We run contract warehouses for retailers and car makers, and our staff still count high pallets from lift trucks. We want a self-driving stock-scanning tower robot that does the count while people work nearby.

1. Supply 100 robots a year. Our price aim is EUR 80,000 each, sensors included.
2. Read the pallet labels on our racks, which hang from 1.5 m to 12 m above the floor. A rack face 100 m long must take no more than 5 minutes, start to finish.
3. Pass our fire doors, which have 3.5 m clear height.
4. Turn round inside an aisle 2.0 m wide.
5. Weigh no more than 750 kg with batteries, for our goods lifts.
6. Travel between aisles at 1.1 m/s or more, and brake from full speed within 1.0 m.
7. Work indoors at 5 to 35 °C on dusty concrete that falls up to 1 in 100 and is up to 10 mm out of flat under any wheel.
8. Run on 48 V for 4.5 hours at an average draw of 950 W. Recharge within 3 hours at our docks, which give 58 V and 40 A.
9. Meet ISO 3691-4 for driverless trucks, with a stop button in reach from every side.
10. Stay safe if power fails: nothing may come down by itself, and one person must be able to make the robot low enough for the doors within 10 minutes.
11. Stand a person leaning on it with 250 N at 1.2 m height.
12. Let our site technicians change batteries, wheels and drives with hand tools, leaving the tower in place.

We expect the maker to be a machine builder with its own laser cutting, folding and CNC machining. We assume a small budget for moulds and dies, and only two qualified welders.

---

**Twelve metres of labels, a 3.5 m door**

The tower must grow from under 3.5 m to a camera at 12 m. Five minutes for 100 m also rules out one short camera column that climbs in steps. A 2.4 m column needs five passes, and at 0.5 m/s each pass takes 200 s. So cameras must stand along the whole height at once: one pass of 200 s, plus raising and lowering.

I choose a telescopic mast in which every section carries its own camera rail. The number of sections follows from the door. With the same overlap, four moving sections stow at 3.72 m, which is too tall. Five stow at 3.44 m, or 3.49 m with the aerials, which leaves nothing for a door sill. Six moving sections of 1,500 mm stroke in a fixed seventh stow at 3.29 m, and 3.35 m over the aerials. The top camera rises to 12.23 m.

**Three posts to a section**

Each section is a triangle. A square mast would need 28 posts and 24 ropes; this one needs 21 and 18. The posts are 28 mm hexagons of extruded 6063-T6, 2,426 mm long, nested at 48 mm. That leaves 20 mm between them for ropes, sliders and anchors. A post weighs about 3.1 kg (470 mm² × 2.43 m), so all 21 weigh 65 kg. In steel they would add 123 kg, and my estimate of 667 kg would pass the 750 kg limit.

HDPE sliders run dry in the posts' grooves, since grease would hold the dust. Shims set their play to 0.5 mm, and the grooves leave 0.2 mm on each side of them. Raised, a joint's sliders stand 631 mm apart, so each joint can lean about 0.7 mrad and all six about 4 mrad.

**One winch, eighteen ropes**

A motor on each section would put six drives and their cables on the mast. Instead, one winch lifts section 1 by three ropes. Each further section is lifted by ropes fixed to the section two below and led over sheaves on the one between. All sections then move by equal steps, so one height measurement places every camera.

The price of this is force. With five sections of about 21.5 kg and a top one of 17 kg, the first stage needs (21.5 × 15 + 17 × 6) × 9.81 = 4.2 kN. On a rope radius of 52 mm that is 217 Nm. A 750 W servo gives 2.4 Nm × 4 × 80 × 0.44 = 338 Nm, rated at 330. It turns at 9.4 rpm, so a lift takes 30 s.

Each hoist rope carries 1.4 kN. The 4 mm braid holds 16 kN and its terminals 8 kN. A first-stage sheave bears 2.8 kN against its bearing's 5.6 kN static rating.

The 80:1 worm is self-locking, and the motor has a spring brake too. Without power, one person winds the worm 367 turns with a cordless drill.

**Six wheels on an uneven floor**

Drive wheels at one end, 490 mm from the middle, would sweep a circle of about 2.6 m. At mid-length the robot turns within 2 × (√(653² + 418²) + 67) = 1,685 mm.

Six wheels on a rigid frame would let a drive wheel hang in a dip, and springs would let the tower sway. So each drive wheel shares a rocker with a castor, and a cross beam carries the other two castors. The chassis stands on three pivots, each free by 3 degrees, or 25 mm over a rocker's 490 mm.

The rocker pins stand 220 mm from the drive axle. The drive wheels then carry 490/710 × 270/490 = 38% of the weight. A stop at 1 m/s² needs friction of 1/(9.81 × 0.38) = 0.27, and slightly more as the load shifts.

At 600 kg that stop takes 30 Nm a wheel. The 400 W servos give 30 Nm rated and 89 Nm peak through 25:1. Rolling and a 1 in 100 fall take about 9 Nm. The drives can reach 720°/s × 0.1 m = 1.26 m/s, but the safety controller holds travel to 1.15 m/s. With the mast up it allows 0.5 m/s and brakes at 0.6 m/s².

Each drive wheel runs on its own pair of 6010 bearings, so the gearbox shaft carries torque only.

**Weight low, light parts high**

The base is welded S235 plate. Its 9.5 mm floor plate is bumper and ballast in one, about 83 kg lying 35 mm above the ground. Batteries and winch stand on or just above it. A 12.7 mm top plate closes the box and seats the mast on two dowels.

With only two welders, I weld the chassis, its wheel arms and the shroud frame, and screw the mast together in a jig.

**What a hundred a year pays for**

Posts alone use 5.1 km of extrusion a year, which pays for a die. Rails, head blocks and rope anchors get dies as well. Flat parts are laser-cut from a few stock thicknesses. The top cover and deck are vacuum-formed. The shroud panels are ABS sheet, hot-bent over a form, because injection moulds over a metre long would eat the tooling budget. Only the corner covers are injection moulded, in aluminium tools.

Motors, gearboxes, wheels, castors, bearings, batteries, cameras, lidars and controls are bought.

**Cables that climb with the mast**

A small computer at each rail's foot serves that rail's cameras, so camera leads never flex. Only 48 V and Ethernet pass from rail to rail, as flat cables in drag chains in the 76 mm between rail centres. A plastic guide in the neighbour's T-slot keeps each moving rail's foot from swinging.

**Energy and stopping**

Three 51.2 V, 32 Ah packs hold 4.9 kWh. Docking at 12% leaves 4.3 kWh, or 4.5 h at 950 W. With the tower switched off, 33 of the dock's 40 A reach the packs, and that charge returns in about 2.5 h, plus the taper.

Two safety scanners, four stop buttons, the mast switches, three slack-rope switches and a draw-wire height sensor feed a two-channel safety controller.

**Building and reaching it again**

The chassis is welded first. Rockers and beam, trays, winch and batteries follow, then the top plate, covers, mast, rails and shroud.

Batteries and trays leave through side and end openings. A drive wheel slides off its hub and drops through its well. The winch shaft draws out at the end, and its gearmotor comes down through a floor hatch with the robot lifted.

**Check against the brief**

1. Volume and price: not costed. Parts, tools and hours, the two welders' above all, must be worked out for 100 a year at EUR 80,000. The single winch, the shared extrusions and the hot-bent panels serve the aim.
2. Labels: cameras stand from 1.2 m to 12.23 m, or about 12.1 m once the ropes have stretched, and a face takes 200 + 2 × 30 = 260 s. Reading is to be tested. Cameras are at most 835 mm apart. Two on the top rail would leave a gap of 1,162 mm, so it carries three, 581 mm apart.
3. Door: met, 3.35 m of 3.5 m.
4. Turning: met, 1.69 m of 2.0 m.
5. Mass: planned at 600 kg. The sum of the pieces is nearer 667 kg, or 678 kg with the packs of point 8, so it is to be weighed.
6. Speed: met, 1.15 m/s for the 1.1 m/s asked. Braking takes 1.15²/2 = 0.66 m by calculation, which leaves (1 − 1.15²/2)/1.15 = 0.29 s for the scanners and controller to react; to be tested on dusty floors. The drives' full 1.26 m/s would take 0.79 m and leave less than 0.2 s.
7. Floor: the pivots allow 25 mm and the floor asks 10 mm, so travel is met. Lifting is barred above 1 degree, and a 1 in 100 fall (0.57 degrees) with a 10 mm dip under both wheels of a rocker (10 mm over the 623 mm from the point between its wheels, abreast of its pin, to the line through the other rocker's and the middle of the beam's castors, or 0.92 degrees) can pass that. Lifting is missed at such spots; dust on the dry sliders is to be tested. The limit must rise to 1.49 degrees (0.57 + 0.92) plus an allowance for the tilt sensor's error and the castors' trail, once tipping is worked out for it. The 5 to 35 °C isn't shown: the heat of the fanless electronics in the closed base must be worked out.
8. Energy: capacity met with new packs, 4.55 h at 950 W, with almost no reserve for ageing. That takes packs of 40 Ah, which still hold 32 Ah at 80% health and add about 11 kg. At the same density they are a quarter bigger, or 262 mm high on the same foot, and the side openings pass only 235 mm, so the chassis must make room for them. The 950 W average is to be tested, and so is the charging time, since the electronics take part of the 40 A. With their full 13 A, a run's 84 Ah needs 84/27 = 3.1 h, so a relay in the contactor unit cuts the tower's 6 A at the dock: 84/33 = 2.5 h, plus the taper. The robot docks after those 84 Ah at the latest, since from 12% new 40 Ah packs would need 0.88 × 120/33 = 3.2 h.
9. ISO 3691-4: to be tested. Stop buttons stand on two opposite base corners and both end faces. Reach from the long sides isn't shown: their corner buttons are only 0.42 m up, and ISO 13850 advises at least 0.6 m. Higher ones must be added there, unless the end faces' at 1.23 m prove near enough.
10. Power loss: the worm holds the mast. With 3 minutes to take the side panel off, winding down needs 367/7 = 52 rpm at 0.7 Nm; to be tested.
11. Leaning: 250 N × 1.2 m = 300 Nm can't tip it, as 600 kg × 9.81 × 0.21 m = 1.2 kNm holds it down. An upright sees 27 MPa, of the 65 MPa that 6063-T6 bears beside a weld. The whole frame is to be tested.
12. Service: met by the openings for trays and the 32 Ah packs, but not yet for wheels, their gearmotors and the winch's, which need the robot lifted, the last by 300 mm. The base needs jacking points and stands, placed so that it can't tip.

I accept some weak spots. The ropes stretch by about 100 mm at the top, so that curve must be taught. Thirty-six sliders are shimmed by hand. With the mast up, I estimate that the chassis stays on its pivots only up to a stop of 1.4 m/s², which is why speed and braking are limited then. If power fails, the wheels' spring brakes drop at once; their torque must be worked out to stay well under 1.4 m/s², yet stop the stowed robot within 1.0 m.

The model below doesn't yet have the room for larger packs, the higher tilt limit or the jacking points, and its spring brakes have no set torque. Next:

1. Settle the spring brakes, the room for larger packs, the braking test of point 6, and points 7 and 9 to 12, which hold up its release.
2. Settle points 1, 2 and 5 and the rest of point 8 before delivery.

design.py (build123d, millimetres) builds the pieces and their assembly, and ends with product, the parts list, where each made piece names the folder of its shop programs. Part 1 of 5:

FILE: design.py
"""Warehouse stock-scanning robot: a six-wheeled base, a rope-driven mast of seven nested triangles, seven scanning rails."""

import math
from collections import defaultdict
from contextlib import contextmanager

from build123d import *


# ---------------------------------------------------------------- stock and fasteners
SHIM, SKIN, SHEET, GAUGE, BAND_T, WALL, PLATE, HEAVY = 0.91, 1.52, 1.9, 3.04, 4.76, 6.35, 9.53, 12.7
BRACKET_T, BRACKET_R = BAND_T, 7.2
PITCH = {3: 0.5, 4: 0.7, 5: 0.8, 6: 1, 8: 1.25, 10: 1.5, 12: 1.75}
CLEAR = {3: 3.4, 4: 4.5, 5: 5.5, 6: 6.6, 8: 9, 10: 11}
CAP_HEAD = {3: 5.5, 4: 7, 5: 8.5, 6: 10, 8: 13, 10: 16, 12: 18}
BUTTON_HEAD = {3: 5.7, 4: 7.6, 5: 9.5, 6: 10.5}
SUNK_HEAD = {3: 6.72, 4: 8.96, 5: 11.2, 6: 13.44, 8: 17.92, 10: 22.4}
LOW_HEAD = {10: 6, 12: 7}  # DIN 7984
CLINCH = {4: (5.4, 7.9, 2)}  # self-clinching nuts: hole, body, height
KEY_AF = {3: 2.5, 4: 3, 5: 4, 6: 5, 8: 6, 10: 8}
UP, DOWN, RIGHT, LEFT, BACK, FRONT = (0, 0, 1), (0, 0, -1), (1, 0, 0), (-1, 0, 0), (0, 1, 0), (0, -1, 0)
SIDES, STANDING = (-1, 1), (Align.CENTER, Align.CENTER, Align.MIN)

# ---------------------------------------------------------------- chassis
LENGTH, WIDTH, CORNER_R = 1440, 970, 67
FLOOR_Z, CHASSIS_TOP = 35, 361
FLOOR_TOP, WALL_TOP = FLOOR_Z + PLATE, CHASSIS_TOP - HEAVY
SKIRT_Y, END_X, BULKHEAD_X = 430, 605, 224
TOP_PLATE_INSET = 16
BLOCK, BLOCK_H = 30, 40  # blocks under the top plate, drilled through its holes and tapped after welding
BLOCKS = [(x, s * (SKIRT_Y - WALL - BLOCK / 2)) for x in (-402, -92, 92, 402) for s in SIDES]
BLOCKS += [(s * (BULKHEAD_X + WALL + BLOCK / 2), y) for s in SIDES for y in (-222, 222)]
STRIP_LEN, STRIP_DEPTH, STRIP_X, STRIP_SCREWS = 110, 8, (-267, 0, 267), (-35, 35)
SIDE_HATCH, END_HATCH, HATCH_TOP = ((-416, 140), 280), ((-205, 205), 320), 165  # openings for batteries, trays, wheels and winch: span and top
SKIRT_COVER_X, SKIRT_COVER_FOOT, SKIRT_SCREWS = 520, 22, [(s * x, 152) for x in (432, 500) for s in SIDES]
HATCH_W, HATCH_SCREWS = 456, [(s * 217, z) for z in (115, 152) for s in SIDES]
WINCH_WELL, WINCH_HATCH_LAP = (((41, 190), (-200, -16)), ((60, 158), (-224, 250))), 14  # gearbox and motor are let down through the floor
WINCH_HATCH_SCREWS = [(34, -108), (197, -190), (197, -26), (109, -231), (109, 257), (48, 110), (170, 110)]
STAY_Z = 163
CORNER_AT = (645, 410)  # lidars and stop buttons
SCANNER_AT, SCANNER_R = (657, SKIRT_Y + 10), 38  # outside both walls: each scanner sees along one end and one side, 270 degrees
LIDAR_CORNERS, STOP_CORNERS = ((1, -1), (-1, 1)), ((-1, -1), (1, 1))

# ---------------------------------------------------------------- running gear
WHEEL_D, WHEEL_W, WHEEL_WEB, HUB_D = 200, 50, 6, 124
AXLE_Z = WHEEL_D / 2
# The pivots put 38% of the weight on the drive wheels; with the mast up, the chassis stays on them in a stop of up to 1.4 m/s2
ROCKER_Y, PIVOT_X, PIVOT_Z, STOP_ARM = 317, 220, 200, 114
STOP_X, PIN_NOTCH = PIVOT_X + STOP_ARM, (40, 70)
ROCK = 3  # each wheel arm, either way
PIN_D, BUSH_D, TUBE_D, LUG_GAP, BUSH_FLANGE, BUSH_LEN = 25, 31, 45, 134, 3, 30
WELD_PLAY = 0.8
TUBE_LEN = LUG_GAP - 2 * BUSH_FLANGE - WELD_PLAY
STOP_HOLE = round(PIN_D + 2 * STOP_ARM * math.sin(math.radians(ROCK)))
LUG_Y = SKIRT_Y - WALL - LUG_GAP
BEAM, BEAM_WALL, BEAM_LEN = 60, 4, 730
PLUG_LEN, PLUG_CAP = 20, 4
BEAM_X = -(END_X - WALL - LUG_GAP / 2)
CASTOR_X, CASTOR_Y, CASTOR_D, CASTOR_W, CASTOR_PLATE_T, TRAIL = 490, 311, 125, 45, 8, 35
PAD_TOP = PIVOT_Z - BEAM / 2
CASTOR_H = PAD_TOP - HEAVY
CASTOR_BOLTS = [(a * 52.5, b * 40) for a in SIDES for b in SIDES]  # castor plate 135 x 110, holes 105 x 80
GEARBOX_PILOT, GEARBOX_PCD, GEARBOX_SHAFT, HUB_PCD, GEARBOX_NOTCH = 50, 76, 20, 102, (100, 225)
STUB_SPIGOT, SPIGOT_LEN, REGISTER_LEN = 60, 12, 4  # the gearbox's pilot, h6, sits in an H7 register of the stub axle, so shaft and hub share one axis
HUB_BEARING = (50, 80, 16)  # 6010-2RS
STUB_FLANGE, HUB_START, BEARING_START = 8, 15, 18
BEARING_END = BEARING_START + 2 * HUB_BEARING[2]
HUB_RING, CAP_PILOT_LEN, CAP_T = 6.5, 2.5, 6
HUB_END = BEARING_END + HUB_RING + CAP_PILOT_LEN
WHEEL_END = HUB_END + CAP_T + WHEEL_WEB
WHEEL_WELL = (ROCKER_Y - 9, 447)  # wide enough to draw the wheel off its hub and let it down

# ---------------------------------------------------------------- mast
LEVELS, MAST_Y, CORNERS, FACES = 7, 10, (90, 210, 330), (30, 150, 270)
OUTER_R, NEST, STEP, STROKE = 318, 48, 80, 1500
OVERRUN = 20  # from the end of the stroke to the hard stop; the top switch opens halfway
MAST_Z, POST_LEN, POST_AF = CHASSIS_TOP + HEAVY, 2426, 28
GROOVE_W, GROOVE_FLOOR, PORT = 10.4, 9, 8.5
NODES, NODE_H, BAND_H, BRACE_W, BRACE_IN, EDGE = (40, 830, 1620), 40, 75, 16, 11, 7.5
LATTICE_T = (BAND_T, BAND_T, BAND_T, BAND_T, GAUGE, GAUGE, 0)  # the top section has no lattice
WAIST_H, WAIST_IN, WAIST_LEVELS, BAND_WINDOW, BAND_WINDOW_IN, WINDOW_LEVELS = 50, (62, 76), 5, (38, 22), 42, 4
HEAD_SCREWS = (POST_LEN - 62, POST_LEN - 32)
SLIDER_LEN, SLIDER_W, SLIDER_BASE, SLIDER_PITCH, SLIDER_PLAY = 70, 10, 12.5, 54, 0.5
PACKER_H, SLIDER_INSERT = 10, (5.6, 8, 1)  # the insert's hole, its flange and that flange's height
SLIDER_H = NEST - 2 * GROOVE_FLOOR - SLIDER_PLAY - SHIM - PACKER_H  # less than the gap between two posts
FOOT_SLIDER, HEAD_SLIDER = 95, POST_LEN - 120
STOP_BLOCK, STOP_BLOCK_PITCH = (40, SLIDER_W, 20), 22
STOP_BLOCK_Z = HEAD_SLIDER - SLIDER_LEN / 2 - 1 - STOP_BLOCK[0] / 2
ANCHOR_LEN, ANCHOR_T, ANCHOR_SIDES, ANCHOR_TONGUE = 30, 17.5, (-13, 18), 4
ANCHOR_Z = STOP_BLOCK_Z - STOP_BLOCK[0] / 2 - STEP - STROKE - OVERRUN - ANCHOR_LEN / 2
ROPE, ROPE_SIDE, ROPE_SLOT, SHEAVE_Z, SHEAVE_W = 4, 12, 9.525, 47, 17
TERMINAL_STUD, TERMINAL_H, TERMINAL_HOLE, TERMINAL_NUT, TAKE_UP = 90, 38, 6.4, 5.2, 40
SLACK_Z, SLACK_SCREWS, SLACK_BODY, SLACK_ROLLER = 2170, (-15, 15), (16, 14, 50), (10, 33)  # slack-rope switches: the roller's size and height
HEAD_L, HEAD_TOE, HEAD_BASE, HEAD_WALL, KEEPER, KEEPER_EDGE = 58, 23, 12.5, 12, 5, 9
SHEAVE_BEARING, SHEAVE_SPACER = (12, 32, 15.9), 2  # 3201-2RS, two rows: 5.6 kN static against 2.8 kN on the first stage
FOOT_BOLT_OUT, FOOT_BOLTS = 198, (-195, -65, 65, 195)
DOWELS = [(0, MAST_Y - FOOT_BOLT_OUT), (171, MAST_Y + 99)]
DOWEL_FIT, DOWEL_SLOT = 12.1, (18, 12.7)  # the mast's foot slips over one dowel; a slot towards it takes the other
SHEAVE_DOWELS = [(s * 16 - ROPE_SIDE, MAST_Y + OUTER_R - HEAD_L / 2 - 6) for s in SIDES]  # either side of the middle rope
SWITCH_AT = (0, MAST_Y + OUTER_R - NEST)
TOP_SWITCH, TOP_SWITCH_Z, TOP_SWITCH_SCREWS = (20, 14), STEP + STROKE + OVERRUN / 2, (NODES[-1] - 10, NODES[-1] + 10)
WIRE_H, WIRE_SCREWS, SENSOR_PLUG, SENSOR_HOLE_AT = 135, (-103, 33), (-64, -85, 60), (-125, MAST_Y - 85)  # draw-wire height sensor
TOWER_LIDAR_X, TOWER_LIDAR_DROP, TOWER_LIDARS = 215, 22, {3: 1, 5: -1}

# ---------------------------------------------------------------- winch
DRUM_D, DRUM_W, DRUM_FLANGE, DRUM_HUB, SHAFT_D, SHAFT_LEN = 100, 60, 4, 16, 30, 690
DEAD_TURNS, ROPE_LAY, ROPE_CLAMP, CLAMP_GROOVE, CLAMP_R, CLAMP_SCREWS = 5, 4.5, (16, 36, 8), (3.969, 2), 38, (-12, 12)
DRUM_R = (DRUM_D + ROPE) / 2
ROPE_OUT = OUTER_R + NEST / 2
DRUM_X = (-296, 10 - ROPE_SIDE, 296)
WINCH_Y = MAST_Y - ROPE_OUT / 2 + DRUM_R
WINCH_Z = WALL_TOP - SHEAVE_Z - NEST / 2 - DRUM_R
WINCH_PCD, WORM_W, WORM_DROP, OUTPUT_LEN = 115, 120, 75, 125
FLANGE_UNIT, FLANGE_PITCH, FLANGE_T, FLANGE_UNIT_H = 108, 83, 13, 40  # UCF206, self-aligning
FLANGE_BOLTS = [(a * FLANGE_PITCH / 2, b * FLANGE_PITCH / 2) for a in SIDES for b in SIDES]
OUTPUT_X = BULKHEAD_X - FLANGE_UNIT_H
WINCH_X = OUTPUT_X - 1  # the gearbox rides on the shaft; an arm on a rubber bush takes its torque
WORM_X = WINCH_X - WORM_W / 2
ARM_Z, ARM_BUSH = 72, (10, 25, 17)  # the bush's bore, outside and length
KEY, LONG_KEY = (70, 8, 7), (OUTPUT_LEN, 8, 7)  # DIN 6885 A; the long one bears the mast at 48 MPa, and the gearbox's peak at 114
CRANK_AF, CRANK_WAY = 17, 26  # the worm's free end takes a socket, through the side opening, to wind the mast down without power
CRANK_RELEASE_AT = (180, 270)  # the button that lifts the winch's brake, beside that socket
COLLAR_D, COLLAR_W = 45, 16  # DIN 705 A
WINCH_TURN = math.degrees(STROKE / DRUM_R)

# ---------------------------------------------------------------- scanning rails
RAIL_PITCH, RAIL_Y, RAIL_LEN, RAIL_W, RAIL_D, FIN, FIN_T = 76, -235, 2420, 44, 20, 45, 3
RAIL_SCREW_X, RAIL_SIDE, RAIL_WEB, RAIL_CHAMBER = 12, 18.5, 3, (9, 14.5)
SLOT_FLOOR, SLOT_LIP, SLOT_MOUTH = 16.5, 2, 8  # T-slot for the next rail's guide
HANGER_Y, HANGER_Z = (18, 36), RAIL_LEN - 38
CAMERA_Z = ((1215, 1965), (995, 1595, 2430), (1400, 2170), (1165, 1890, 2645), (1595, 2350, 3020), (1980, 2735), (2070, 2651, 3232))
DEPTH_Z = {0: 960, 2: 1140, 4: 1325, 6: 2790}
CLIP_Z = (1405, 2700, 2450, 2170, 1980, 1730)
MOUNT_SCREWS = ((-RAIL_SCREW_X, 34), (RAIL_SCREW_X, -36))
CAMERA_W, LIGHT_DROP, POD_SCREW_Y, POD_BACK = 44, 82, -57, -42
MOUNT_GROMMET, FIN_GROMMET, GROMMET_LIP = (11, 9, SKIN), (16, 13, FIN_T), 1.3  # hole, bore and wall
DEPTH_SCREWS = ((-RAIL_SCREW_X, 52), (RAIL_SCREW_X, -52))
BOX_W, BOX_D, BOX_H, BOX_ROOF = 64, 110, 380, 34
BOX_WINDOW, LOUVRE_Y, MESH_Y = [(-101, 15), (-44, 15), (-44, 36), (-70, 36), (-70, 46), (-101, 46)], -66, (-55, -49, -43)
COMPUTER_SCREWS, COVER_SCREWS = ((-RAIL_SCREW_X, 12), (RAIL_SCREW_X, 328)), (28, 312)
LIGHT_BOARD, LIGHT_BOARD_Z, LIGHT_BOARD_Y, BOARD_T = (100, 46), 100, -47, 1.6
LIGHT_BOARD_HOLES = [(a * 45, b * 18) for a in SIDES for b in SIDES]
GUIDE_Z, GUIDE_LEN, GUIDE_SCREWS = 40, 50, (-14, 14)
LINK_SCREWS = (-12, 12)
LINK_Z, LINK, LINK_WAY, LEAD_HOLE, LOOP_RISE = 150, (17, 40, 40), 11, 11, 52  # drag chain end links and cable ways
RAIL_PORTS = ("power in", "data in", "power out", "data out", "lidar", "depth", "camera 3", "camera 2", "camera 1")
PORT_Z, PORT_PITCH, SMALL_PLUG, GLAND = 186, 16, (10, 22), (9, 10)  # M8 plugs for data, which pass the 11 mm holes; the grommets are slit
POWER_PLUG = (20, 14)  # latching two-pole plug, 7.62 mm pitch, 16 A, up to 2.5 mm2; its spring terminals take the cable after threading

# ---------------------------------------------------------------- covers of the base
COVER_Z, COVER_TOP, COVER_T, COVER_ROUNDS = 339, 365, 4, (11, 8)
LED_W, LED_T, BASE_FEED = 14, 3, (560, 343)  # the light strips, and the lead's hole in the cover
PANEL_Y, PANEL_TOP_Y, PANEL_X, PANEL_END = 458, 474, 700, (529, 334)
PANEL_Z, SKIRT_Z, CORNER_Z, LEAN = 337, 135, 103, (255, 293)
SIDE_SCREWS = [(-493, 308), (-246, 324), (0, 324), (246, 324), (493, 308)]
END_SCREWS = [(-315, 322), (315, 322)]
BASE_CAMERA_Z, SOCKET_AT, SWITCH_FACE = 290, (-140, 255), (84, 62)
BAR_X, SWITCH_SCREWS, SWITCH_HANGERS = PANEL_X - SHEET - WALL, [(-36, 0), (36, 0)], [(-35, 70), (35, 70)]
SERVICE_AT, SERVICE_BARREL, SERVICE_SCREWS = (-120, 75), (30, 35), [(-23, 0), (23, 0)]  # charging socket, deep in the slot under the dock panel
DOCK_PINS, DOCK_PROUD = [(100, 191), (31, 191), (-100, 191), (-80, 157)], 8
DOCK_SCREWS = [(-175, 175), (175, 175)]
CORNER_LUGS, CORNER_WALL, HANGER_H = [(612, 462), (697, 384)], 3, 25
DECK_X, DECK_Y, DECK_BOW, DECK_R = 702, 452, (4000, 1100), 225
DECK_Z, LEDGE_Z, RIM_W, RIM_T, DECK_T = 405, 394, 28, 12, 4
COVER_SCREWS_AT = [(a * 300, b * 408) for a in SIDES for b in SIDES] + [(a * 660, b * 110) for a in SIDES for b in SIDES]
DECK_SLEEVE, DECK_PLATE_INSET = 14, 42
DECK_PLATE_Z, STOP_BEZEL = DECK_Z - DECK_T - BAND_T, (88, 1.5)
DOME_PCD, SCANNER_SCREWS = 84, [(385, 122), (415, 122)]

# ---------------------------------------------------------------- shroud
PLAN = [(340, -345), (383, -160), (383, 180), (165, 385), (12, 385)]
SHROUD_X, SHROUD_BACK, SHROUD_R, SHROUD_TOP, FACE_Y = PLAN[1][0], PLAN[3][1], 30, 3120, 10
TIERS, DIP = ((470, 1745), (1772, 3065)), 45
PANEL_T, PANEL_HOLE = 3, 5.5  # ABS; the holes let it grow with the warmth
BELT_H = 105
BELT_Z = (DECK_Z, 1680, SHROUD_TOP - BELT_H)
RIB_Z = (DECK_Z, 1730, SHROUD_TOP - WALL)
SPINE_W, FRAME_W, UPRIGHT, UPRIGHT_AT = 130, 310, 40, (318, -330)
FRAME_X = SHROUD_X - SHEET - GAUGE
RIB_INSIDE = [(298, -350), (298, -200), (333, -165), (333, 160), (147, 340), (45, 340), (35, 362)]
PILLARS = [(s * x, y) for x, y in ((325, -250), (355, 100), (110, 360)) for s in SIDES]
DECK_PILLARS = [(s * x, y) for x, y in ((55, -377), (160, -374), (285, -367), (365, -80), (290, 290), (490, -332), (490, 332),
                                          (610, -170), (610, 0), (610, 170)) for s in SIDES]
PANEL_SCREWS, FACE_SCREW_Y, BACK_SCREW_X, BACK_DROP = ((560, 1105, 1650), (1865, 2410, 2955)), 146, 44, 35
RECESS_W, RECESS_LEN, RECESS_Z, RECESS_DEPTH, RECESS_T = 128, 630, 2425, 20, 2.5
RECESS_SCREWS = [(a * 75, b * 250) for a in SIDES for b in SIDES]
LIDAR_D, LIDAR_H, LIDAR_Z, LIDAR_TILT, LIDAR_SEAT, LIDAR_SCREWS = 94, 85, 2176, 12, 46, (-30, 30)
POD_W, POD_H, POD_OUT, POD_Z, POD_SCREWS = 150, 100, 42, 1932, (-56, 56)
SCREEN_W, SCREEN_H, SCREEN_Z = 256, 470, 1585
SCREEN_SCREWS = [(a * 100, z) for a in SIDES for z in (-210, 70)]
STOP_Z, STOP_SLOT, STOP_HOLE_D = 1225, (150, 72, 28), 22.5  # 22 mm panel hole to IEC 60947-5-1
RELEASE_Z = STOP_Z + STOP_SLOT[2] + (STOP_SLOT[0] - STOP_SLOT[1]) / 2  # the wheels' brake release, black in the top of the black slot
LAMP_AT, AERIALS, LIGHT_BAND_Z, LIGHT_FEED_X = (352, 135), [(-207, 190), (-180, 225)], 3094, 55
CROWN_H, CROWN_ROWS, CROWN_COLUMNS, CROWN_BACK = 52, (-14, 14), (0.22, 0.8), 0.4
FOOT_TRIM = (11, 18)

# ---------------------------------------------------------------- electrics
BATTERY, BATTERY_FOOT, BATTERY_BOLTS = (240, 170, 210), 7, [(a * 128, b * 60) for a in SIDES for b in SIDES]
BATTERY_POLES, POLE_SUNK = (30, 75), 3  # two sockets for each pole, sunk in the case
BATTERY_DATA = 55  # an M12 socket on each side of the middle: CAN in and out
BATTERIES = [(-248, -336, 0), (-248, 336, 0), (495, 45, 90)]
MOUNT_H = 15
TRAY_Z = FLOOR_TOP + MOUNT_H
TRAY_TOP = TRAY_Z + BAND_T
TRAYS = {"Computer tray": ((-323, 0), 178, 400), "Power tray": ((316, 40), 164, 400)}  # middle, length and width
MODULES = {  # tray, places along y, body size
    "Main computer": ("Computer tray", (-88,), (150, 170, 75)),
    "Network switch": ("Computer tray", (42,), (150, 60, 45)),
    "Safety controller": ("Computer tray", (126,), (150, 80, 60)),
    "Servo drive": ("Power tray", (50, 116, 182), (138, 56, 45)),
    "Converter": ("Power tray", (-108,), (138, 56, 32)),
    "Contactor": ("Power tray", (-20,), (138, 62, 60)),
}
PORTS = {  # plug diameter (15 is M12), pitch, rows, and the lead in each socket
    "Main computer": (15, 24, (70,), ("aerial 1", "aerial 2", "computer link", "computer supply", "CAN", "battery data")),
    "Network switch": (15, 21, (-15, 15), ("left dome", "left camera", "computer link", "safety link", "left end lidar", "left depth camera", "screen",
                                           "right dome", "tower link", "right end lidar", "switch supply", "right depth camera", "right camera")),
    "Safety controller": (15, 19, (-15, 15), ("left scanner", "left base stop", "safety link", "left shroud stop", "top switch", "right base stop",
                                              "slack rope 1", "slack rope 2", "slack rope 3", "end switch", "height sensor", "right scanner",
                                              "right shroud stop", "safety supply", "torque off", "contactor coils")),
    "Servo drive": (20, 32, (-14, 14), ("signal in", "signal out", "logic", "release", "bus in", "bus out", "motor")),
    "Converter": (20, 80, (0,), ("converter out", "converter in")),
    "Contactor": (20, 28, (-15, 15), ("dock", "dock pilot", "service", "contactor coils", "return", "drive bus",
                                      "tower supply", "meter", "converter in", "isolator out")),
}
PLUG_H = 28
RELEASE, RELEASE_AT, RELEASE_SCREWS = (90, 48, 60), (268, 205), (-53, 53)  # the brake release's cell and relays, behind the switch panel
RELEASE_PORTS, RELEASE_PLUG = {"left release": -33, "right release": -11, "brake release": 11, "crank release": 33}, (15, 14)
SHELF_Z, SHELF_Y, SHELF_LIP, SHELF_SCREWS = 258, (-15, 240, 292), 32, [(20, 277), (200, 277)]
POWER_BOARD, POWER_BOARD_AT, STANDOFF_H = (140, 90), (-280, 200), 12  # upright behind the switch panel, its fuses outward
POWER_BOARD_HOLES = [(a * 64, b * 39) for a in SIDES for b in SIDES]
POWER_TERMINALS = {"supply": (-40, 30), "drives": (-53, -30), "base light": (-29, -30), "switch": (-5, -30), "computer": (20, -30),
                   "safety": (45, -30), "left lights": (20, 30), "right lights": (45, 30)}
STROBE_SOCKETS, LIGHT_SUPPLY = [(34, x) for x in (-13, 0, 13)], (-36, 0)
TOWER_PLUG_AT, LOOM_HOLE, LOOM_BORE, RISER_X = (70, -290), 30, 24, 308
RISER_CASE, RISER_SOCKET_H, RISER_HOOD_H, RISER_CUT = (43, 93), 29, 76, (36, 82)  # the shroud's two connectors, heavy-duty size 16B
RISER_SCREWS, RISER_LOCKS, RISER_LUG = [(a * 16, b * 51.5) for a in SIDES for b in SIDES], [(0, -53), (0, 53)], (14, 8)
RISER_PITCH, RISER_LANES = 10, ("depth camera", "end lidar", "release", "shroud stop", "aerial 1", "aerial 2", "lamp", "light band")
STAY_HOLE_AT = (CORNER_AT[0] - 20, CORNER_AT[1] - 20)


def radius(level):
    return OUTER_R - NEST * level


def half_face(level):
    return radius(level) * math.cos(math.radians(30))


def post_z(level):
    return MAST_Z + STEP * level


def rail_x(level):
    return RAIL_PITCH * (level - LEVELS // 2)


def rail_z(level):
    return post_z(level) + POST_LEN - RAIL_LEN


def band_out(level):
    """From the mast's axis to the outer face of a head band."""
    return radius(level) / 2 + POST_AF / 2 + LATTICE_T[level] + BAND_T


def polar(r, angle):
    return r * math.cos(math.radians(angle)), r * math.sin(math.radians(angle))


def circle_of(pcd, count=4, start=45):
    return [polar(pcd / 2, start + 360 * k / count) for k in range(count)]


def shifted(points, dx, dy):
    return [(x + dx, y + dy) for x, y in points]


def beside(path, gap):
    """The polyline that runs gap to the left of path."""
    points = [Vector(*p) for p in path]
    normals = [Vector(a.Y - b.Y, b.X - a.X).normalized() for a, b in zip(points, points[1:])]
    mitres = [normals[0], *((m + n) / (1 + m.dot(n)) for m, n in zip(normals, normals[1:])), normals[-1]]
    return [((p + m * gap).X, (p + m * gap).Y) for p, m in zip(points, mitres)]


def tray_feet(tray):
    (x, y), length, width = TRAYS[tray]
    return [(x + a * (length / 2 - 12), y + b * (width / 2 - 12)) for a in SIDES for b in SIDES]


def module_screws(name):
    tray, places, size = MODULES[name]
    return [(TRAYS[tray][0][0] + a * (size[0] / 2 + 6), y) for y in places for a in SIDES]


def sockets(name):
    """Where each lead's plug stands on a module's lid."""
    _, pitch, rows, leads = PORTS[name]
    columns = math.ceil(len(leads) / len(rows))
    return {lead: (pitch * (k // len(rows) - (columns - 1) / 2), rows[k % len(rows)]) for k, lead in enumerate(leads)}


def board_screws():
    """The power board's, on the battery wall."""
    return shifted([(y, x) for x, y in POWER_BOARD_HOLES], *POWER_BOARD_AT)


def port_z(name):
    return PORT_Z + PORT_PITCH * RAIL_PORTS.index(name)


def battery_bolts():
    return [(x + (b if turn else a), y + (a if turn else b)) for x, y, turn in BATTERIES for a, b in BATTERY_BOLTS]


def foot_bolts():
    return [(polar(FOOT_BOLT_OUT, f)[0] + polar(t, f + 90)[0], MAST_Y + polar(FOOT_BOLT_OUT, f)[1] + polar(t, f + 90)[1]) for f in FACES for t in FOOT_BOLTS]


def corner_places(corners):
    return [(a * CORNER_AT[0], b * CORNER_AT[1]) for a, b in corners]


def dome_screws():
    return [p for x, y in corner_places(LIDAR_CORNERS) for p in shifted(circle_of(DOME_PCD, 3, 270 if y < 0 else 90), x, y)]


def corner_screws():
    return [(a * x, b * y) for a in SIDES for b in SIDES for x, y in CORNER_LUGS]


# ================================================================ features
def holes(d, points):
    with Locations(*points):
        Circle(d / 2, mode=Mode.SUBTRACT)


def windows(w, h, r, points):
    with Locations(*points):
        RectangleRounded(w, h, r, mode=Mode.SUBTRACT)


def outline(points, mode=Mode.ADD):
    area = sum(a[0] * b[1] - a[1] * b[0] for a, b in zip(points, [*points[1:], points[0]]))
    Polygon(*(points if area > 0 else points[::-1]), align=None, mode=mode)


def block(x, y, z, mode=Mode.ADD):
    """A box between two values on each axis."""
    with Locations((min(x), min(y), min(z))):
        Box(abs(x[1] - x[0]), abs(y[1] - y[0]), abs(z[1] - z[0]), align=Align.MIN, mode=mode)


def rod(d, start, way, length, mode=Mode.ADD):
    with Locations(Plane(origin=start, z_dir=way)):
        Cylinder(d / 2, length, align=STANDING, mode=mode)


def bore(d, start, way, length):
    rod(d, start, way, length, Mode.SUBTRACT)


def hole(d, start, way, depth, tap=False, blind=False, sink=0):
    return dict(d=d, at=tuple(start), way=tuple(way), depth=depth, tap=tap, blind=blind, sink=sink)


def drill(listed):
    """Drilled, tapped and countersunk holes; a blind thread has its core drilled three pitches deeper."""
    alike = defaultdict(list)
    for h in listed:
        alike[h["d"], h["depth"], h["tap"], h["blind"], h["sink"]].append(Plane(origin=h["at"], z_dir=h["way"]))
    for (d, depth, tap, blind, sink), mouths in alike.items():
        with Locations(*mouths):
            Cylinder(d / 2, depth, align=STANDING, mode=Mode.SUBTRACT)
            if blind:
                core, end = (d - PITCH[d], depth + 3 * PITCH[d]) if tap else (d, depth)
                Cylinder(core / 2, end, align=STANDING, mode=Mode.SUBTRACT)
                with Locations((0, 0, end)):
                    Cone(core / 2, 0, 0.3 * core, align=STANDING, mode=Mode.SUBTRACT)
            if sink:
                Cone(sink / 2, d / 2, (sink - d) / 2, align=STANDING, mode=Mode.SUBTRACT)


def sunk(size, points, top):
    return [hole(CLEAR[size], (x, y, top), DOWN, top, sink=SUNK_HEAD[size]) for x, y in points]


def turned(profile):
    """The half section (radius, z) of a piece that is round about z."""
    with BuildSketch(Plane.XZ) as section:
        outline(profile)
    return section.sketch


def folded(path, t, r, plane=Plane.XY):
    """The section of a sheet that lies to the left of path, bent with the inside radius r."""
    other = beside(path, t)
    with BuildSketch(plane) as section:
        outline([*path, *other[::-1]])
        for a, b, c, twin in zip(path, path[1:], path[2:], other[1:]):
            left = (b[0] - a[0]) * (c[1] - b[1]) > (b[1] - a[1]) * (c[0] - b[0])
            for point, bend in ((b, r + t * left), (twin, r + t * (not left))):
                fillet(section.vertices().sort_by_distance((*point, 0))[0], bend)
    return section.sketch


# ================================================================ chassis
def strip_holes():
    return [hole(4, (x + dx, s * (WIDTH / 2 - STRIP_DEPTH), FLOOR_Z + PLATE / 2), (0, -s, 0), 11, tap=True, blind=True)
            for x in STRIP_X for dx in STRIP_SCREWS for s in SIDES]


def make_floor_plate():
    with BuildPart() as p:
        with BuildSketch(Plane.XY.offset(FLOOR_Z)):
            RectangleRounded(LENGTH, WIDTH, CORNER_R)
            with Locations(*[(x, s * WIDTH / 2) for x in STRIP_X for s in SIDES]):
                Rectangle(STRIP_LEN + 1, 2 * STRIP_DEPTH, mode=Mode.SUBTRACT)
            windows(WHEEL_D + 4, WHEEL_WELL[1] - WHEEL_WELL[0], 6, [(0, s * sum(WHEEL_WELL) / 2) for s in SIDES])  # wheel wells
            windows(GEARBOX_NOTCH[0], 2 * (ROCKER_Y - GEARBOX_NOTCH[1]), 6, [(0, s * ROCKER_Y) for s in SIDES])  # the gearbox dips with its wheel
            holes(216, [(a * CASTOR_X, b * CASTOR_Y) for a in SIDES for b in SIDES])  # castor wells
            for x, y in WINCH_WELL:
                windows(x[1] - x[0], y[1] - y[0], 6, [(sum(x) / 2, sum(y) / 2)])
            holes(4, WINCH_HATCH_SCREWS)
            holes(8, battery_bolts())
            holes(6, [foot for tray in TRAYS for foot in tray_feet(tray)])
        extrude(amount=PLATE)
        drill(strip_holes())
    return p.part


def winch_hatch_sinks():
    return [hole(CLEAR[4], (x, y, 0), UP, GAUGE, sink=SUNK_HEAD[4]) for x, y in WINCH_HATCH_SCREWS]


def make_winch_hatch():
    """Closes the floor under the winch's gearmotor"""
    (x, _), (_, y) = WINCH_WELL
    with BuildPart() as p:
        with BuildSketch(), Locations((sum(x) / 2, sum(y) / 2)):
            RectangleRounded(x[1] - x[0] + 2 * WINCH_HATCH_LAP, y[1] - y[0] + 2 * WINCH_HATCH_LAP, 10)
        extrude(amount=GAUGE)
        drill(winch_hatch_sinks())
    return p.part


def make_rubbing_strip():
    with BuildPart() as p:
        with BuildSketch():
            Rectangle(STRIP_LEN, PLATE)
        extrude(amount=STRIP_DEPTH)
        drill(sunk(4, [(x, 0) for x in STRIP_SCREWS], STRIP_DEPTH))
    return p.part


def wall_outline(left, right):
    outline([(left, FLOOR_TOP), (right, FLOOR_TOP), (right, WALL_TOP), (left, WALL_TOP)])


def pin_holes(at):
    holes(PIN_D + 0.3, [(at, PIVOT_Z), (at + STOP_ARM, PIVOT_Z)])


def doorway(span, top):
    windows(span[1] - span[0], 2 * top, 20, [(sum(span) / 2, 0)])


def make_skirt():
    with BuildPart() as p:
        with BuildSketch():
            wall_outline(WALL - END_X, END_X - WALL)
            pin_holes(PIVOT_X)
            doorway(*SIDE_HATCH)
            holes(5, SKIRT_SCREWS)
            holes(STOP_HOLE_D, [CRANK_RELEASE_AT])
            windows(120, 110, 20, [(s * 515, 225) for s in SIDES])  # service openings
        extrude(amount=WALL)
    return p.part


def make_skirt_cover():
    """Closes the side opening and the wheel well's outer end."""
    path = [(-SKIRT_Y, HATCH_TOP), (-SKIRT_Y, FLOOR_TOP), (-SKIRT_Y - SKIRT_COVER_FOOT, FLOOR_TOP)]
    with BuildPart() as p:
        extrude(folded(path[::-1], SHEET, SHEET, Plane.YZ), amount=SKIRT_COVER_X, both=True)
        for x, z in SKIRT_SCREWS:
            bore(CLEAR[5], (x, -SKIRT_Y, z), FRONT, SHEET)
        with BuildSketch(Plane.XZ.offset(SKIRT_Y)), Locations((WORM_X, HATCH_TOP)):  # the way to the worm
            SlotCenterToCenter(2 * (HATCH_TOP - WINCH_Z + WORM_DROP), CRANK_WAY, rotation=90)
        extrude(amount=SHEET, mode=Mode.SUBTRACT)
    return p.part


def end_wall(dock):
    with BuildPart() as p:
        with BuildSketch():
            wall_outline(-SKIRT_Y, SKIRT_Y)
            holes(CLEAR[5], [(s * y, z) for y, z in SCANNER_SCREWS for s in SIDES])
            if dock:
                pin_holes(0)
                holes(6, DOCK_SCREWS)
                holes(SERVICE_BARREL[0] + 0.5, [SERVICE_AT])
                holes(4, shifted(SERVICE_SCREWS, *SERVICE_AT))
                windows(170, 150, 20, [(s * 290, 245) for s in SIDES])  # cable ways
                windows(260, 60, 20, [(0, 290)])
            else:
                doorway(*END_HATCH)
                holes(5, [*HATCH_SCREWS, *shifted([(x, 0) for x in RELEASE_SCREWS], *RELEASE_AT)])
                holes(3, board_screws())
                windows(150, 50, 15, [(s * 315, 300) for s in SIDES])  # cable ways
        extrude(amount=WALL)
    return p.part


def make_dock_wall():
    return end_wall(True)


def make_battery_wall():
    return end_wall(False)


def make_end_hatch():
    with BuildPart() as p:
        with BuildSketch():
            with Locations((0, (FLOOR_TOP + 1 + HATCH_TOP) / 2)):
                RectangleRounded(HATCH_W, HATCH_TOP - FLOOR_TOP - 1, 4)
            holes(CLEAR[5], HATCH_SCREWS)
        extrude(amount=SHEET)
    return p.part


def bulkhead(reach, notched):
    """A cross wall with a slot, open at the top, for the winch shaft"""
    with BuildPart() as p:
        with BuildSketch():
            wall_outline(-reach, reach)
            with Locations((WINCH_Y, WINCH_Z + 100)):
                SlotCenterToCenter(200, SHAFT_D + 10, rotation=90, mode=Mode.SUBTRACT)
            holes(CLEAR[10], shifted(FLANGE_BOLTS, WINCH_Y, WINCH_Z))
            if notched:  # for the rocker pins' circlips
                windows(2 * PIN_NOTCH[0], PIN_NOTCH[1], 10, [(s * reach, PIVOT_Z) for s in SIDES])
            holes(5, SHELF_SCREWS)
            windows(210, 140, 25, [(95, 180)])
            windows(170, 50, 15, [(-130, 135)])
        extrude(amount=WALL)
    return p.part


def make_front_bulkhead():
    return bulkhead(LUG_Y - WALL, True)


def make_rear_bulkhead():
    return bulkhead(245, False)


def make_pivot_lug():
    """Carries the inner ends of a pivot pin and its stop pin"""
    with BuildPart() as p:
        with BuildSketch() as s:
            outline([(-50, FLOOR_TOP), (STOP_ARM + 40, FLOOR_TOP), (STOP_ARM + 35, PIVOT_Z + 35), (-35, PIVOT_Z + 35)])
            fillet(s.vertices().group_by(Axis.Y)[-1], 25)
            pin_holes(0)
        extrude(amount=WALL)
    return p.part


def make_tapped_block():
    with BuildPart() as p:
        with BuildSketch():
            Rectangle(BLOCK, BLOCK)
            holes(10, [(0, 0)])
        extrude(amount=BLOCK_H)
    return p.part


def top_plate_sinks():
    return sunk(10, BLOCKS, HEAVY)


def make_top_plate():
    """Closes the chassis and seats the mast"""
    with BuildPart() as p:
        with BuildSketch():
            RectangleRounded(LENGTH - 2 * TOP_PLATE_INSET, WIDTH - 2 * TOP_PLATE_INSET, CORNER_R - TOP_PLATE_INSET)
            windows(190, 620, 30, [(s * 490, 0) for s in SIDES])
            windows(56, 24, 11, [(x, WINCH_Y - DRUM_R) for x in DRUM_X[::2]])
            holes(14, [(-ROPE_SIDE, MAST_Y + ROPE_OUT)])
            holes(10, [*foot_bolts(), (0, MAST_Y + OUTER_R)])
            holes(12, DOWELS + SHEAVE_DOWELS)
            holes(5, [*COVER_SCREWS_AT, *corner_screws(), *dome_screws(), *[(TOWER_PLUG_AT[0] + s * 45, TOWER_PLUG_AT[1]) for s in SIDES]])
            holes(5, [(x, MAST_Y) for x in WIRE_SCREWS])
            holes(44, corner_places(STOP_CORNERS))
            holes(LOOM_HOLE, [*corner_places(LIDAR_CORNERS), TOWER_PLUG_AT, SENSOR_HOLE_AT])
            windows(*RISER_CUT, 4, [(s * RISER_X, FACE_Y) for s in SIDES])
            holes(4, [at for s in SIDES for at in shifted(RISER_SCREWS, s * RISER_X, FACE_Y)])
        extrude(amount=HEAVY)
        drill(top_plate_sinks())
    return p.part


def make_side_bar():
    with BuildPart() as p:
        with BuildSketch():
            outline([(-515, 298), (515, 298), (515, WALL_TOP), (-515, WALL_TOP)])
            holes(5, SIDE_SCREWS)
        extrude(amount=WALL)
    return p.part


def end_bar_sinks():
    return sunk(3, [(s * 17, BASE_CAMERA_Z) for s in SIDES], WALL) + sunk(5, shifted(SWITCH_HANGERS, *SOCKET_AT), WALL)


def make_end_bar():
    with BuildPart() as p:
        with BuildSketch():
            outline([(-328, WALL_TOP), (-328, 305), (-52, 305), (-28, 276), (28, 276), (52, 305), (328, 305), (328, WALL_TOP)])
            holes(5, END_SCREWS)
            holes(17, [(0, BASE_CAMERA_Z)])
        extrude(amount=WALL)
        drill(end_bar_sinks())
    return p.part


PILLAR_D, PILLAR_H = 25, DECK_PLATE_Z - CHASSIS_TOP


def make_pillar():
    with BuildPart() as p:
        with BuildSketch():
            Circle(PILLAR_D / 2)
            holes(8, [(0, 0)])
        extrude(amount=PILLAR_H)
    return p.part


# ================================================================ running gear
def make_rocker_plate():
    with BuildPart() as p:
        with BuildSketch() as s:
            outline([(-39, AXLE_Z + 39), (39, AXLE_Z - 39), (190, 148), (STOP_X + 6, 148), (STOP_X + 56, PAD_TOP),
                     (CASTOR_X + 40, PAD_TOP), (CASTOR_X + 40, 205), (STOP_X + 6, 250), (120, 250)])
            with Locations((0, AXLE_Z)):
                Circle(55.2)
            fillet(s.vertices().group_by(Axis.Y)[-1], 60)
            holes(STUB_SPIGOT + 0.3, [(0, AXLE_Z)])
            holes(CLEAR[6], shifted(circle_of(GEARBOX_PCD), 0, AXLE_Z))
            holes(TUBE_D, [(PIVOT_X, PIVOT_Z)])
            holes(STOP_HOLE, [(STOP_X, PIVOT_Z)])
            holes(CRANK_WAY, [(WORM_X, WINCH_Z - WORM_DROP)])
        extrude(amount=HEAVY)
    return p.part


def make_castor_pad():
    with BuildPart() as p:
        with BuildSketch():
            RectangleRounded(140, 112, 10)
            holes(10, CASTOR_BOLTS)
        extrude(amount=HEAVY)
    return p.part


def beam_holes():
    return [hole(d, (BEAM / 2, y, 0), LEFT, BEAM) for d, y in ((TUBE_D, 0), (STOP_HOLE, STOP_ARM))]


def make_cross_beam():
    with BuildPart() as p:
        with BuildSketch(Plane.XZ):
            RectangleRounded(BEAM, BEAM, 1.5 * BEAM_WALL)
            RectangleRounded(BEAM - 2 * BEAM_WALL, BEAM - 2 * BEAM_WALL, BEAM_WALL / 2, mode=Mode.SUBTRACT)
        extrude(amount=BEAM_LEN / 2, both=True)
        drill(beam_holes())
    return p.part


def make_beam_plug():
    inside = BEAM - 2 * BEAM_WALL
    with BuildPart() as p:
        with BuildSketch():
            RectangleRounded(BEAM, BEAM, 1.5 * BEAM_WALL)
        extrude(amount=PLUG_CAP)
        with BuildSketch():
            RectangleRounded(inside + 0.08, inside + 0.08, BEAM_WALL / 2 + 0.04)
            Rectangle(inside - 3, inside - 3, mode=Mode.SUBTRACT)
        extrude(amount=-PLUG_LEN)
    return p.part


TUBE_PROFILE = [(BUSH_D / 2, -TUBE_LEN / 2 + 0.5), (BUSH_D / 2 + 0.5, -TUBE_LEN / 2), (TUBE_D / 2 - 0.1, -TUBE_LEN / 2),
                (TUBE_D / 2 - 0.1, TUBE_LEN / 2), (BUSH_D / 2 + 0.5, TUBE_LEN / 2), (BUSH_D / 2, TUBE_LEN / 2 - 0.5)]


def make_pivot_tube():
    with BuildPart() as p:
        revolve(turned(TUBE_PROFILE), Axis.Z)
    return p.part


BUSH_BORE, BUSH_SEAT = PIN_D / 2 + 0.08, BUSH_D / 2 + 0.045  # the bore closes by about 0.08 as the bush is pressed in
BUSH_PROFILE = [(BUSH_BORE, -BUSH_FLANGE), (21, -BUSH_FLANGE), (21, 0), (BUSH_SEAT, 0), (BUSH_SEAT, BUSH_LEN - 1), (BUSH_SEAT - 0.5, BUSH_LEN),
                (BUSH_BORE + 0.5, BUSH_LEN), (BUSH_BORE, BUSH_LEN - 0.5)]


def make_pivot_bush():
    with BuildPart() as p:
        revolve(turned(BUSH_PROFILE), Axis.Z)
    return p.part


PIN_GRIP = LUG_GAP + 2 * WALL + WELD_PLAY
PIN_GROOVE = (23.9, PIN_GRIP, 1.3)  # for a DIN 471 circlip: diameter, start, width
PIN_PROFILE = [(0, -4), (17, -4), (17, 0), (PIN_D / 2, 0), (PIN_D / 2, PIN_GRIP + 4), (PIN_D / 2 - 1, PIN_GRIP + 5), (0, PIN_GRIP + 5)]


def groove(d, start, width):
    revolve(turned([(d / 2, start), (d / 2 + 2, start), (d / 2 + 2, start + width), (d / 2, start + width)]), Axis.Z, mode=Mode.SUBTRACT)


def make_pivot_pin():
    with BuildPart() as p:
        revolve(turned(PIN_PROFILE), Axis.Z)
        groove(*PIN_GROOVE)
    return p.part


STUB_SEAT = HUB_BEARING[0] / 2 + 0.008  # k5
STUB_GROOVE = (47, BEARING_END, 2.15)  # for a DIN 471 circlip
STUB_PROFILE = [(GEARBOX_PILOT / 2 + 0.3, -SPIGOT_LEN), (STUB_SPIGOT / 2 - 0.5, -SPIGOT_LEN), (STUB_SPIGOT / 2, 0.5 - SPIGOT_LEN), (STUB_SPIGOT / 2, 0),
                (46, 0), (46, STUB_FLANGE), (28.5, STUB_FLANGE), (28.5, BEARING_START), (STUB_SEAT, BEARING_START), (STUB_SEAT, BEARING_END + 5),
                (STUB_SEAT - 1, BEARING_END + 6), (18, BEARING_END + 6), (18, REGISTER_LEN - SPIGOT_LEN),
                (GEARBOX_PILOT / 2, REGISTER_LEN - SPIGOT_LEN), (GEARBOX_PILOT / 2, 0.3 - SPIGOT_LEN)]


def stub_holes():
    return [hole(CLEAR[6], (x, y, STUB_FLANGE), DOWN, STUB_FLANGE) for x, y in circle_of(GEARBOX_PCD)]


def make_stub_axle():
    with BuildPart() as p:
        revolve(turned(STUB_PROFILE), Axis.Z)
        groove(*STUB_GROOVE)
        drill(stub_holes())
    return p.part


HUB_SEAT = HUB_BEARING[1] / 2 - 0.01  # N7
WHEEL_SEAT = HUB_D / 2 - 0.08
HUB_PROFILE = [(36, HUB_START), (WHEEL_SEAT, HUB_START), (WHEEL_SEAT, HUB_END - 1), (WHEEL_SEAT - 1, HUB_END), (HUB_SEAT + 1, HUB_END),
               (HUB_SEAT, HUB_END - 1), (HUB_SEAT, BEARING_START), (36, BEARING_START)]


def hub_holes():
    return [hole(8, (x, y, HUB_END), DOWN, 17, tap=True, blind=True) for x, y in circle_of(HUB_PCD)]


def make_wheel_hub():
    with BuildPart() as p:
        revolve(turned(HUB_PROFILE), Axis.Z)
        drill(hub_holes())
    return p.part


CAP_PILOT, CAP_START = HUB_BEARING[1] / 2 - 0.05, HUB_END - CAP_PILOT_LEN
CAP_PROFILE = [(GEARBOX_SHAFT / 2, -4.5), (GEARBOX_SHAFT / 2 + 0.5, -5), (16.5, -5), (17, -4.5), (17, CAP_START), (CAP_PILOT - 0.5, CAP_START),
               (CAP_PILOT, CAP_START + 0.5), (CAP_PILOT, HUB_END), (WHEEL_SEAT - 1, HUB_END),
               (WHEEL_SEAT - 1, HUB_END + CAP_T), (GEARBOX_SHAFT / 2, HUB_END + CAP_T)]
CAP_KEYWAY = (6, 12.8)  # DIN 6885: width, depth from the axis


def cap_holes():
    return [hole(CLEAR[8], (x, y, HUB_END + CAP_T), DOWN, CAP_T) for x, y in circle_of(HUB_PCD)]


def make_drive_flange():
    with BuildPart() as p:
        revolve(turned(CAP_PROFILE), Axis.Z)
        block((0, CAP_KEYWAY[1]), (-CAP_KEYWAY[0] / 2, CAP_KEYWAY[0] / 2), (-5, HUB_END + CAP_T), Mode.SUBTRACT)
        drill(cap_holes())
    return p.part


def make_drive_wheel():
    """A cup that slides over the hub; four screws through its web carry the torque."""
    with BuildPart() as p:
        rod(WHEEL_D, (0, 0, WHEEL_END), DOWN, WHEEL_W)
        fillet(p.edges().filter_by(GeomType.CIRCLE), 5)
        bore(HUB_D, (0, 0, WHEEL_END - WHEEL_WEB), DOWN, WHEEL_W)
        with BuildSketch(Plane.XY.offset(WHEEL_END)):
            Circle(HUB_BEARING[1] / 2)
            with Locations(*circle_of(HUB_PCD)):
                Circle(CLEAR[8] / 2)
        extrude(amount=-WHEEL_WEB, mode=Mode.SUBTRACT)
    return p.part


WHEEL_DRIVE_LEN = 252


def wheel_drive_threads():
    return [hole(6, (x, y, 0), DOWN, 14, tap=True) for x, y in circle_of(GEARBOX_PCD)]


def make_wheel_gearmotor():
    with BuildPart() as p:
        rod(GEARBOX_PILOT - 0.01, (0, 0, 0), UP, REGISTER_LEN)
        rod(90, (0, 0, 0), DOWN, 78)  # planetary gearbox
        block((-33, 33), (-33, 33), (-98, -78))
        with BuildSketch(Plane.XY.offset(-98)) as motor:  # servo motor with its brake
            Rectangle(60, 60)
            chamfer(motor.vertices(), 6)
        extrude(amount=-118)
        rod(56, (0, 0, -216), DOWN, 26)  # encoder
        rod(20, (0, 0, -242), DOWN, WHEEL_DRIVE_LEN - 242)  # plug
        bore(GEARBOX_SHAFT + 0.1, (0, 0, REGISTER_LEN), DOWN, 30 + REGISTER_LEN)
        bore(40.1, (0, 0, -20), DOWN, 10)
        drill(wheel_drive_threads())
    return p.part


def make_wheel_drive_shaft():
    with BuildPart() as p:
        rod(GEARBOX_SHAFT - 0.02, (0, 0, -29.9), UP, 69.9)
        rod(40, (0, 0, -29.9), UP, 9.8)
        block((0, CAP_KEYWAY[1] - 0.3), (-CAP_KEYWAY[0] / 2, CAP_KEYWAY[0] / 2), (10, 38))
    return p.part


def make_castor_plate():
    with BuildPart() as p:
        with BuildSketch():
            RectangleRounded(135, 110, 10)
            holes(CLEAR[10], CASTOR_BOLTS)
        extrude(amount=-CASTOR_PLATE_T)
        rod(84, (0, 0, 0), DOWN, 12)
        rod(20, (0, 0, -12), DOWN, 14)
        rod(30, (0, 0, -26), DOWN, 3)
    return p.part


CASTOR_AXLE = CASTOR_D / 2 - CASTOR_H


def make_castor_fork():
    with BuildPart() as p:
        with BuildSketch(Plane.XZ):
            outline([(34, -18), (-42, -18), (-TRAIL - 16, CASTOR_AXLE - 12), (-TRAIL + 12, CASTOR_AXLE - 12), (34, -40)])
        extrude(amount=29, both=True)
        block((-80, 60), (-24, 24), (-120, -25.9), Mode.SUBTRACT)
        rod(84, (0, 0, -12.1), DOWN, 13.8)
        bore(20.1, (0, 0, 0), DOWN, 30)
        rod(15, (-TRAIL, -29, CASTOR_AXLE), BACK, 58)
    return p.part


def make_castor_wheel():
    with BuildPart() as p:
        rod(CASTOR_D, (0, -CASTOR_W / 2, 0), BACK, CASTOR_W)
        fillet(p.edges().filter_by(GeomType.CIRCLE), 6)
        rod(34, (0, -23.9, 0), BACK, 47.8)
        bore(15.1, (0, -24, 0), BACK, 48)
    return p.part

# ================================================================ winch
KEYWAY_FLOOR = SHAFT_D / 2 - 4


def make_winch_shaft():
    """Keyed shafting, not hardened. A set screw holds each drum's key; the long key is shut in between collar and bearing."""
    with BuildPart() as p:
        with BuildSketch(Plane.YZ):
            Circle(SHAFT_D / 2)
            with Locations((0, SHAFT_D / 2)):
                Rectangle(KEY[1], SHAFT_D - 2 * KEYWAY_FLOOR, mode=Mode.SUBTRACT)
        extrude(amount=SHAFT_LEN / 2, both=True)
    return p.part


def make_key(size):
    with BuildPart() as p:
        with BuildSketch():
            SlotOverall(*size[:2])
        extrude(amount=size[2])
    return p.part


def collar_threads():
    return [hole(8, (0, COLLAR_D / 2, COLLAR_W / 2), FRONT, (COLLAR_D - SHAFT_D) / 2 + 1, tap=True)]


def make_shaft_collar():
    with BuildPart() as p:
        with BuildSketch():
            Circle(COLLAR_D / 2)
            holes(SHAFT_D + 0.04, [(0, 0)])
        extrude(amount=COLLAR_W)
        drill(collar_threads())
    return p.part


DRUM_END, DRUM_BORE, DRUM_KEYWAY = DRUM_W / 2 + DRUM_HUB, SHAFT_D / 2 + 0.02, (KEY[1], SHAFT_D / 2 + 3.3)
DRUM_PROFILE = [(DRUM_BORE, -DRUM_W / 2), (60, -DRUM_W / 2), (60, DRUM_W / 2), (27, DRUM_W / 2),
                (27, DRUM_END - 1), (26, DRUM_END), (DRUM_BORE + 0.5, DRUM_END), (DRUM_BORE, DRUM_END - 0.5)]
DRUM_BARREL, DRUM_SCREW_Z = (DRUM_D, DRUM_FLANGE - DRUM_W / 2, DRUM_W - 2 * DRUM_FLANGE), DRUM_END - DRUM_HUB / 2


def drum_holes():
    listed = [hole(6, (0, 27, DRUM_SCREW_Z), FRONT, 13, tap=True), hole(6, (27, 0, DRUM_SCREW_Z), LEFT, 10, tap=True),
              hole(6, (DRUM_R + 2, 0, -DRUM_W / 2), UP, DRUM_FLANGE, sink=9)]
    return listed + [hole(CLEAR[6], (CLAMP_R, y, DRUM_W / 2), DOWN, DRUM_W) for y in CLAMP_SCREWS]


def make_drum():
    d, start, width = DRUM_BARREL
    with BuildPart() as p:
        revolve(turned(DRUM_PROFILE), Axis.Z)
        revolve(turned([(d / 2, start), (d, start), (d, start + width), (d / 2, start + width)]), Axis.Z, mode=Mode.SUBTRACT)
        block((0, DRUM_KEYWAY[1]), (-KEY[1] / 2, KEY[1] / 2), (-DRUM_W, DRUM_W), Mode.SUBTRACT)
        drill(drum_holes())
    return p.part


def clamp_holes():
    return [hole(6, (0, y, ROPE_CLAMP[2]), DOWN, ROPE_CLAMP[2], tap=True) for y in CLAMP_SCREWS]


def make_rope_clamp():
    """Squeezes the rope's tail to half its height against the drum's face; its screws come through the drum from the open side."""
    with BuildPart() as p:
        Box(*ROPE_CLAMP, align=STANDING)
        Box(ROPE_CLAMP[0], *CLAMP_GROOVE, align=STANDING, mode=Mode.SUBTRACT)
        drill(clamp_holes())
    return p.part


INSERT_D, INSERT_SCREW_Z = 44.5, FLANGE_UNIT_H - 5


def make_bearing_flange():
    with BuildPart() as p:
        with BuildSketch():
            RectangleRounded(FLANGE_UNIT, FLANGE_UNIT, 12)
            holes(12, FLANGE_BOLTS)
        extrude(amount=FLANGE_T)
        rod(80, (0, 0, 0), UP, 30)
        bore(INSERT_D + 0.1, (0, 0, 0), UP, 30)
        bore(62.1, (0, 0, 8.4), UP, 19.2)
    return p.part


def insert_threads():
    return [hole(6, (0, INSERT_D / 2, INSERT_SCREW_Z), FRONT, (INSERT_D - SHAFT_D) / 2 + 1, tap=True)]


def make_bearing_insert():
    with BuildPart() as p:
        rod(INSERT_D, (0, 0, FLANGE_UNIT_H), DOWN, 38)
        rod(62, (0, 0, 8.5), UP, 19)
        bore(SHAFT_D + 0.02, (0, 0, 0), UP, FLANGE_UNIT_H)
        drill(insert_threads())
    return p.part


def arm_sinks():
    return sunk(8, circle_of(WINCH_PCD), HEAVY)


def make_torque_arm():
    eye = ARM_Z - WINCH_Z
    with BuildPart() as p:
        with BuildSketch():
            Circle(72)
            outline([(-66, -20), (66, -20), (21, eye), (-21, eye)])
            with Locations((0, eye)):
                Circle(21)
            holes(84, [(0, 0)])
            outline([(0, -10), (80, -10), (80, 10), (0, 10)], Mode.SUBTRACT)  # the way to the bearing's set screw
            holes(ARM_BUSH[1], [(0, eye)])
        extrude(amount=HEAVY)
        drill(arm_sinks())
    return p.part


def make_arm_bush():
    inside, outside, length = ARM_BUSH
    with BuildPart() as p:
        rod(outside + 0.04, (0, 0, 0), UP, HEAVY)
        rod(16, (0, 0, (HEAVY - length) / 2), UP, length)
        bore(inside + 0.1, (0, 0, (HEAVY - length) / 2), UP, length)
    return p.part


def make_torque_lug():
    with BuildPart() as p:
        with BuildSketch() as s:
            outline([(-45, FLOOR_TOP), (45, FLOOR_TOP), (18, ARM_Z + 18), (-18, ARM_Z + 18)])
            fillet(s.vertices().group_by(Axis.Y)[-1], 12)
            holes(10, [(0, ARM_Z)])
        extrude(amount=HEAVY)
    return p.part


WINCH_PLUG = (300, 58)


def winch_threads():
    return [hole(8, (0, y, z), LEFT, 16, tap=True) for y, z in circle_of(WINCH_PCD)]


def make_winch_gearmotor():
    middle = -WORM_W / 2
    with BuildPart() as p:
        with BuildSketch(Plane.YZ.offset(-6)):  # worm gearbox, size 75
            with Locations((0, -16)):
                RectangleRounded(172, 204, 22)
        extrude(amount=12 - WORM_W)
        rod(136, (0, 0, 0), LEFT, WORM_W)
        rod(90, (middle, 86, -WORM_DROP), BACK, 80)  # planetary stage
        with BuildSketch(Plane.XZ.offset(-166)) as motor:  # servo motor with its brake
            with Locations((middle, -WORM_DROP)):
                Rectangle(80, 80)
            chamfer(motor.vertices(), 8)
        extrude(amount=-160)
        rod(70, (middle, 326, -WORM_DROP), BACK, 28)  # multi-turn encoder
        with BuildSketch(Plane.XZ.offset(86)):  # the worm's free end
            with Locations((middle, -WORM_DROP)):
                RegularPolygon(CRANK_AF / 2, 6, major_radius=False)
        extrude(amount=22)
        rod(22, (middle, WINCH_PLUG[0], -WORM_DROP), UP, WINCH_PLUG[1])
        bore(45.1, (0, 0, 0), LEFT, WORM_W)
        bore(70.1, (middle - 15.1, 0, 0), RIGHT, 30.2)
        drill(winch_threads())
    return p.part


def make_winch_output():
    with BuildPart() as p:
        rod(45, (1, 0, 0), LEFT, OUTPUT_LEN)
        rod(70, (-WORM_W / 2 - 15, 0, 0), RIGHT, 30)
        bore(2 * DRUM_BORE, (1, 0, 0), LEFT, OUTPUT_LEN)
        block((1 - OUTPUT_LEN, 1), (-KEY[1] / 2, KEY[1] / 2), (0, DRUM_KEYWAY[1]), Mode.SUBTRACT)
    return p.part


# ================================================================ electrics
def make_battery():
    length, width, height = BATTERY
    with BuildPart() as p:
        with BuildSketch():
            RectangleRounded(length, width, 10)
        extrude(amount=height)
        with BuildSketch():
            RectangleRounded(length + 32, width - 26, 6)
            holes(CLEAR[8], BATTERY_BOLTS)
        extrude(amount=BATTERY_FOOT)
        for x in [s * x for s in SIDES for x in BATTERY_POLES]:
            bore(32, (x, 0, height), DOWN, 24)
            rod(20, (x, 0, height - 24), UP, 24 - POLE_SUNK)  # an insulated plug
        for s in SIDES:
            bore(26, (0, s * BATTERY_DATA, height), DOWN, 24)
            rod(15, (0, s * BATTERY_DATA, height - 24), UP, 24 - POLE_SUNK)
    return p.part


def tray(name):
    (x, y), length, width = TRAYS[name]
    with BuildPart() as p:
        with BuildSketch():
            RectangleRounded(length, width, 8)
            holes(CLEAR[6], shifted(tray_feet(name), -x, -y))
            holes(4, shifted([at for m in MODULES if MODULES[m][0] == name for at in module_screws(m)], -x, -y))
        extrude(amount=BAND_T)
    return p.part


def make_computer_tray():
    return tray("Computer tray")


def make_power_tray():
    return tray("Power tray")
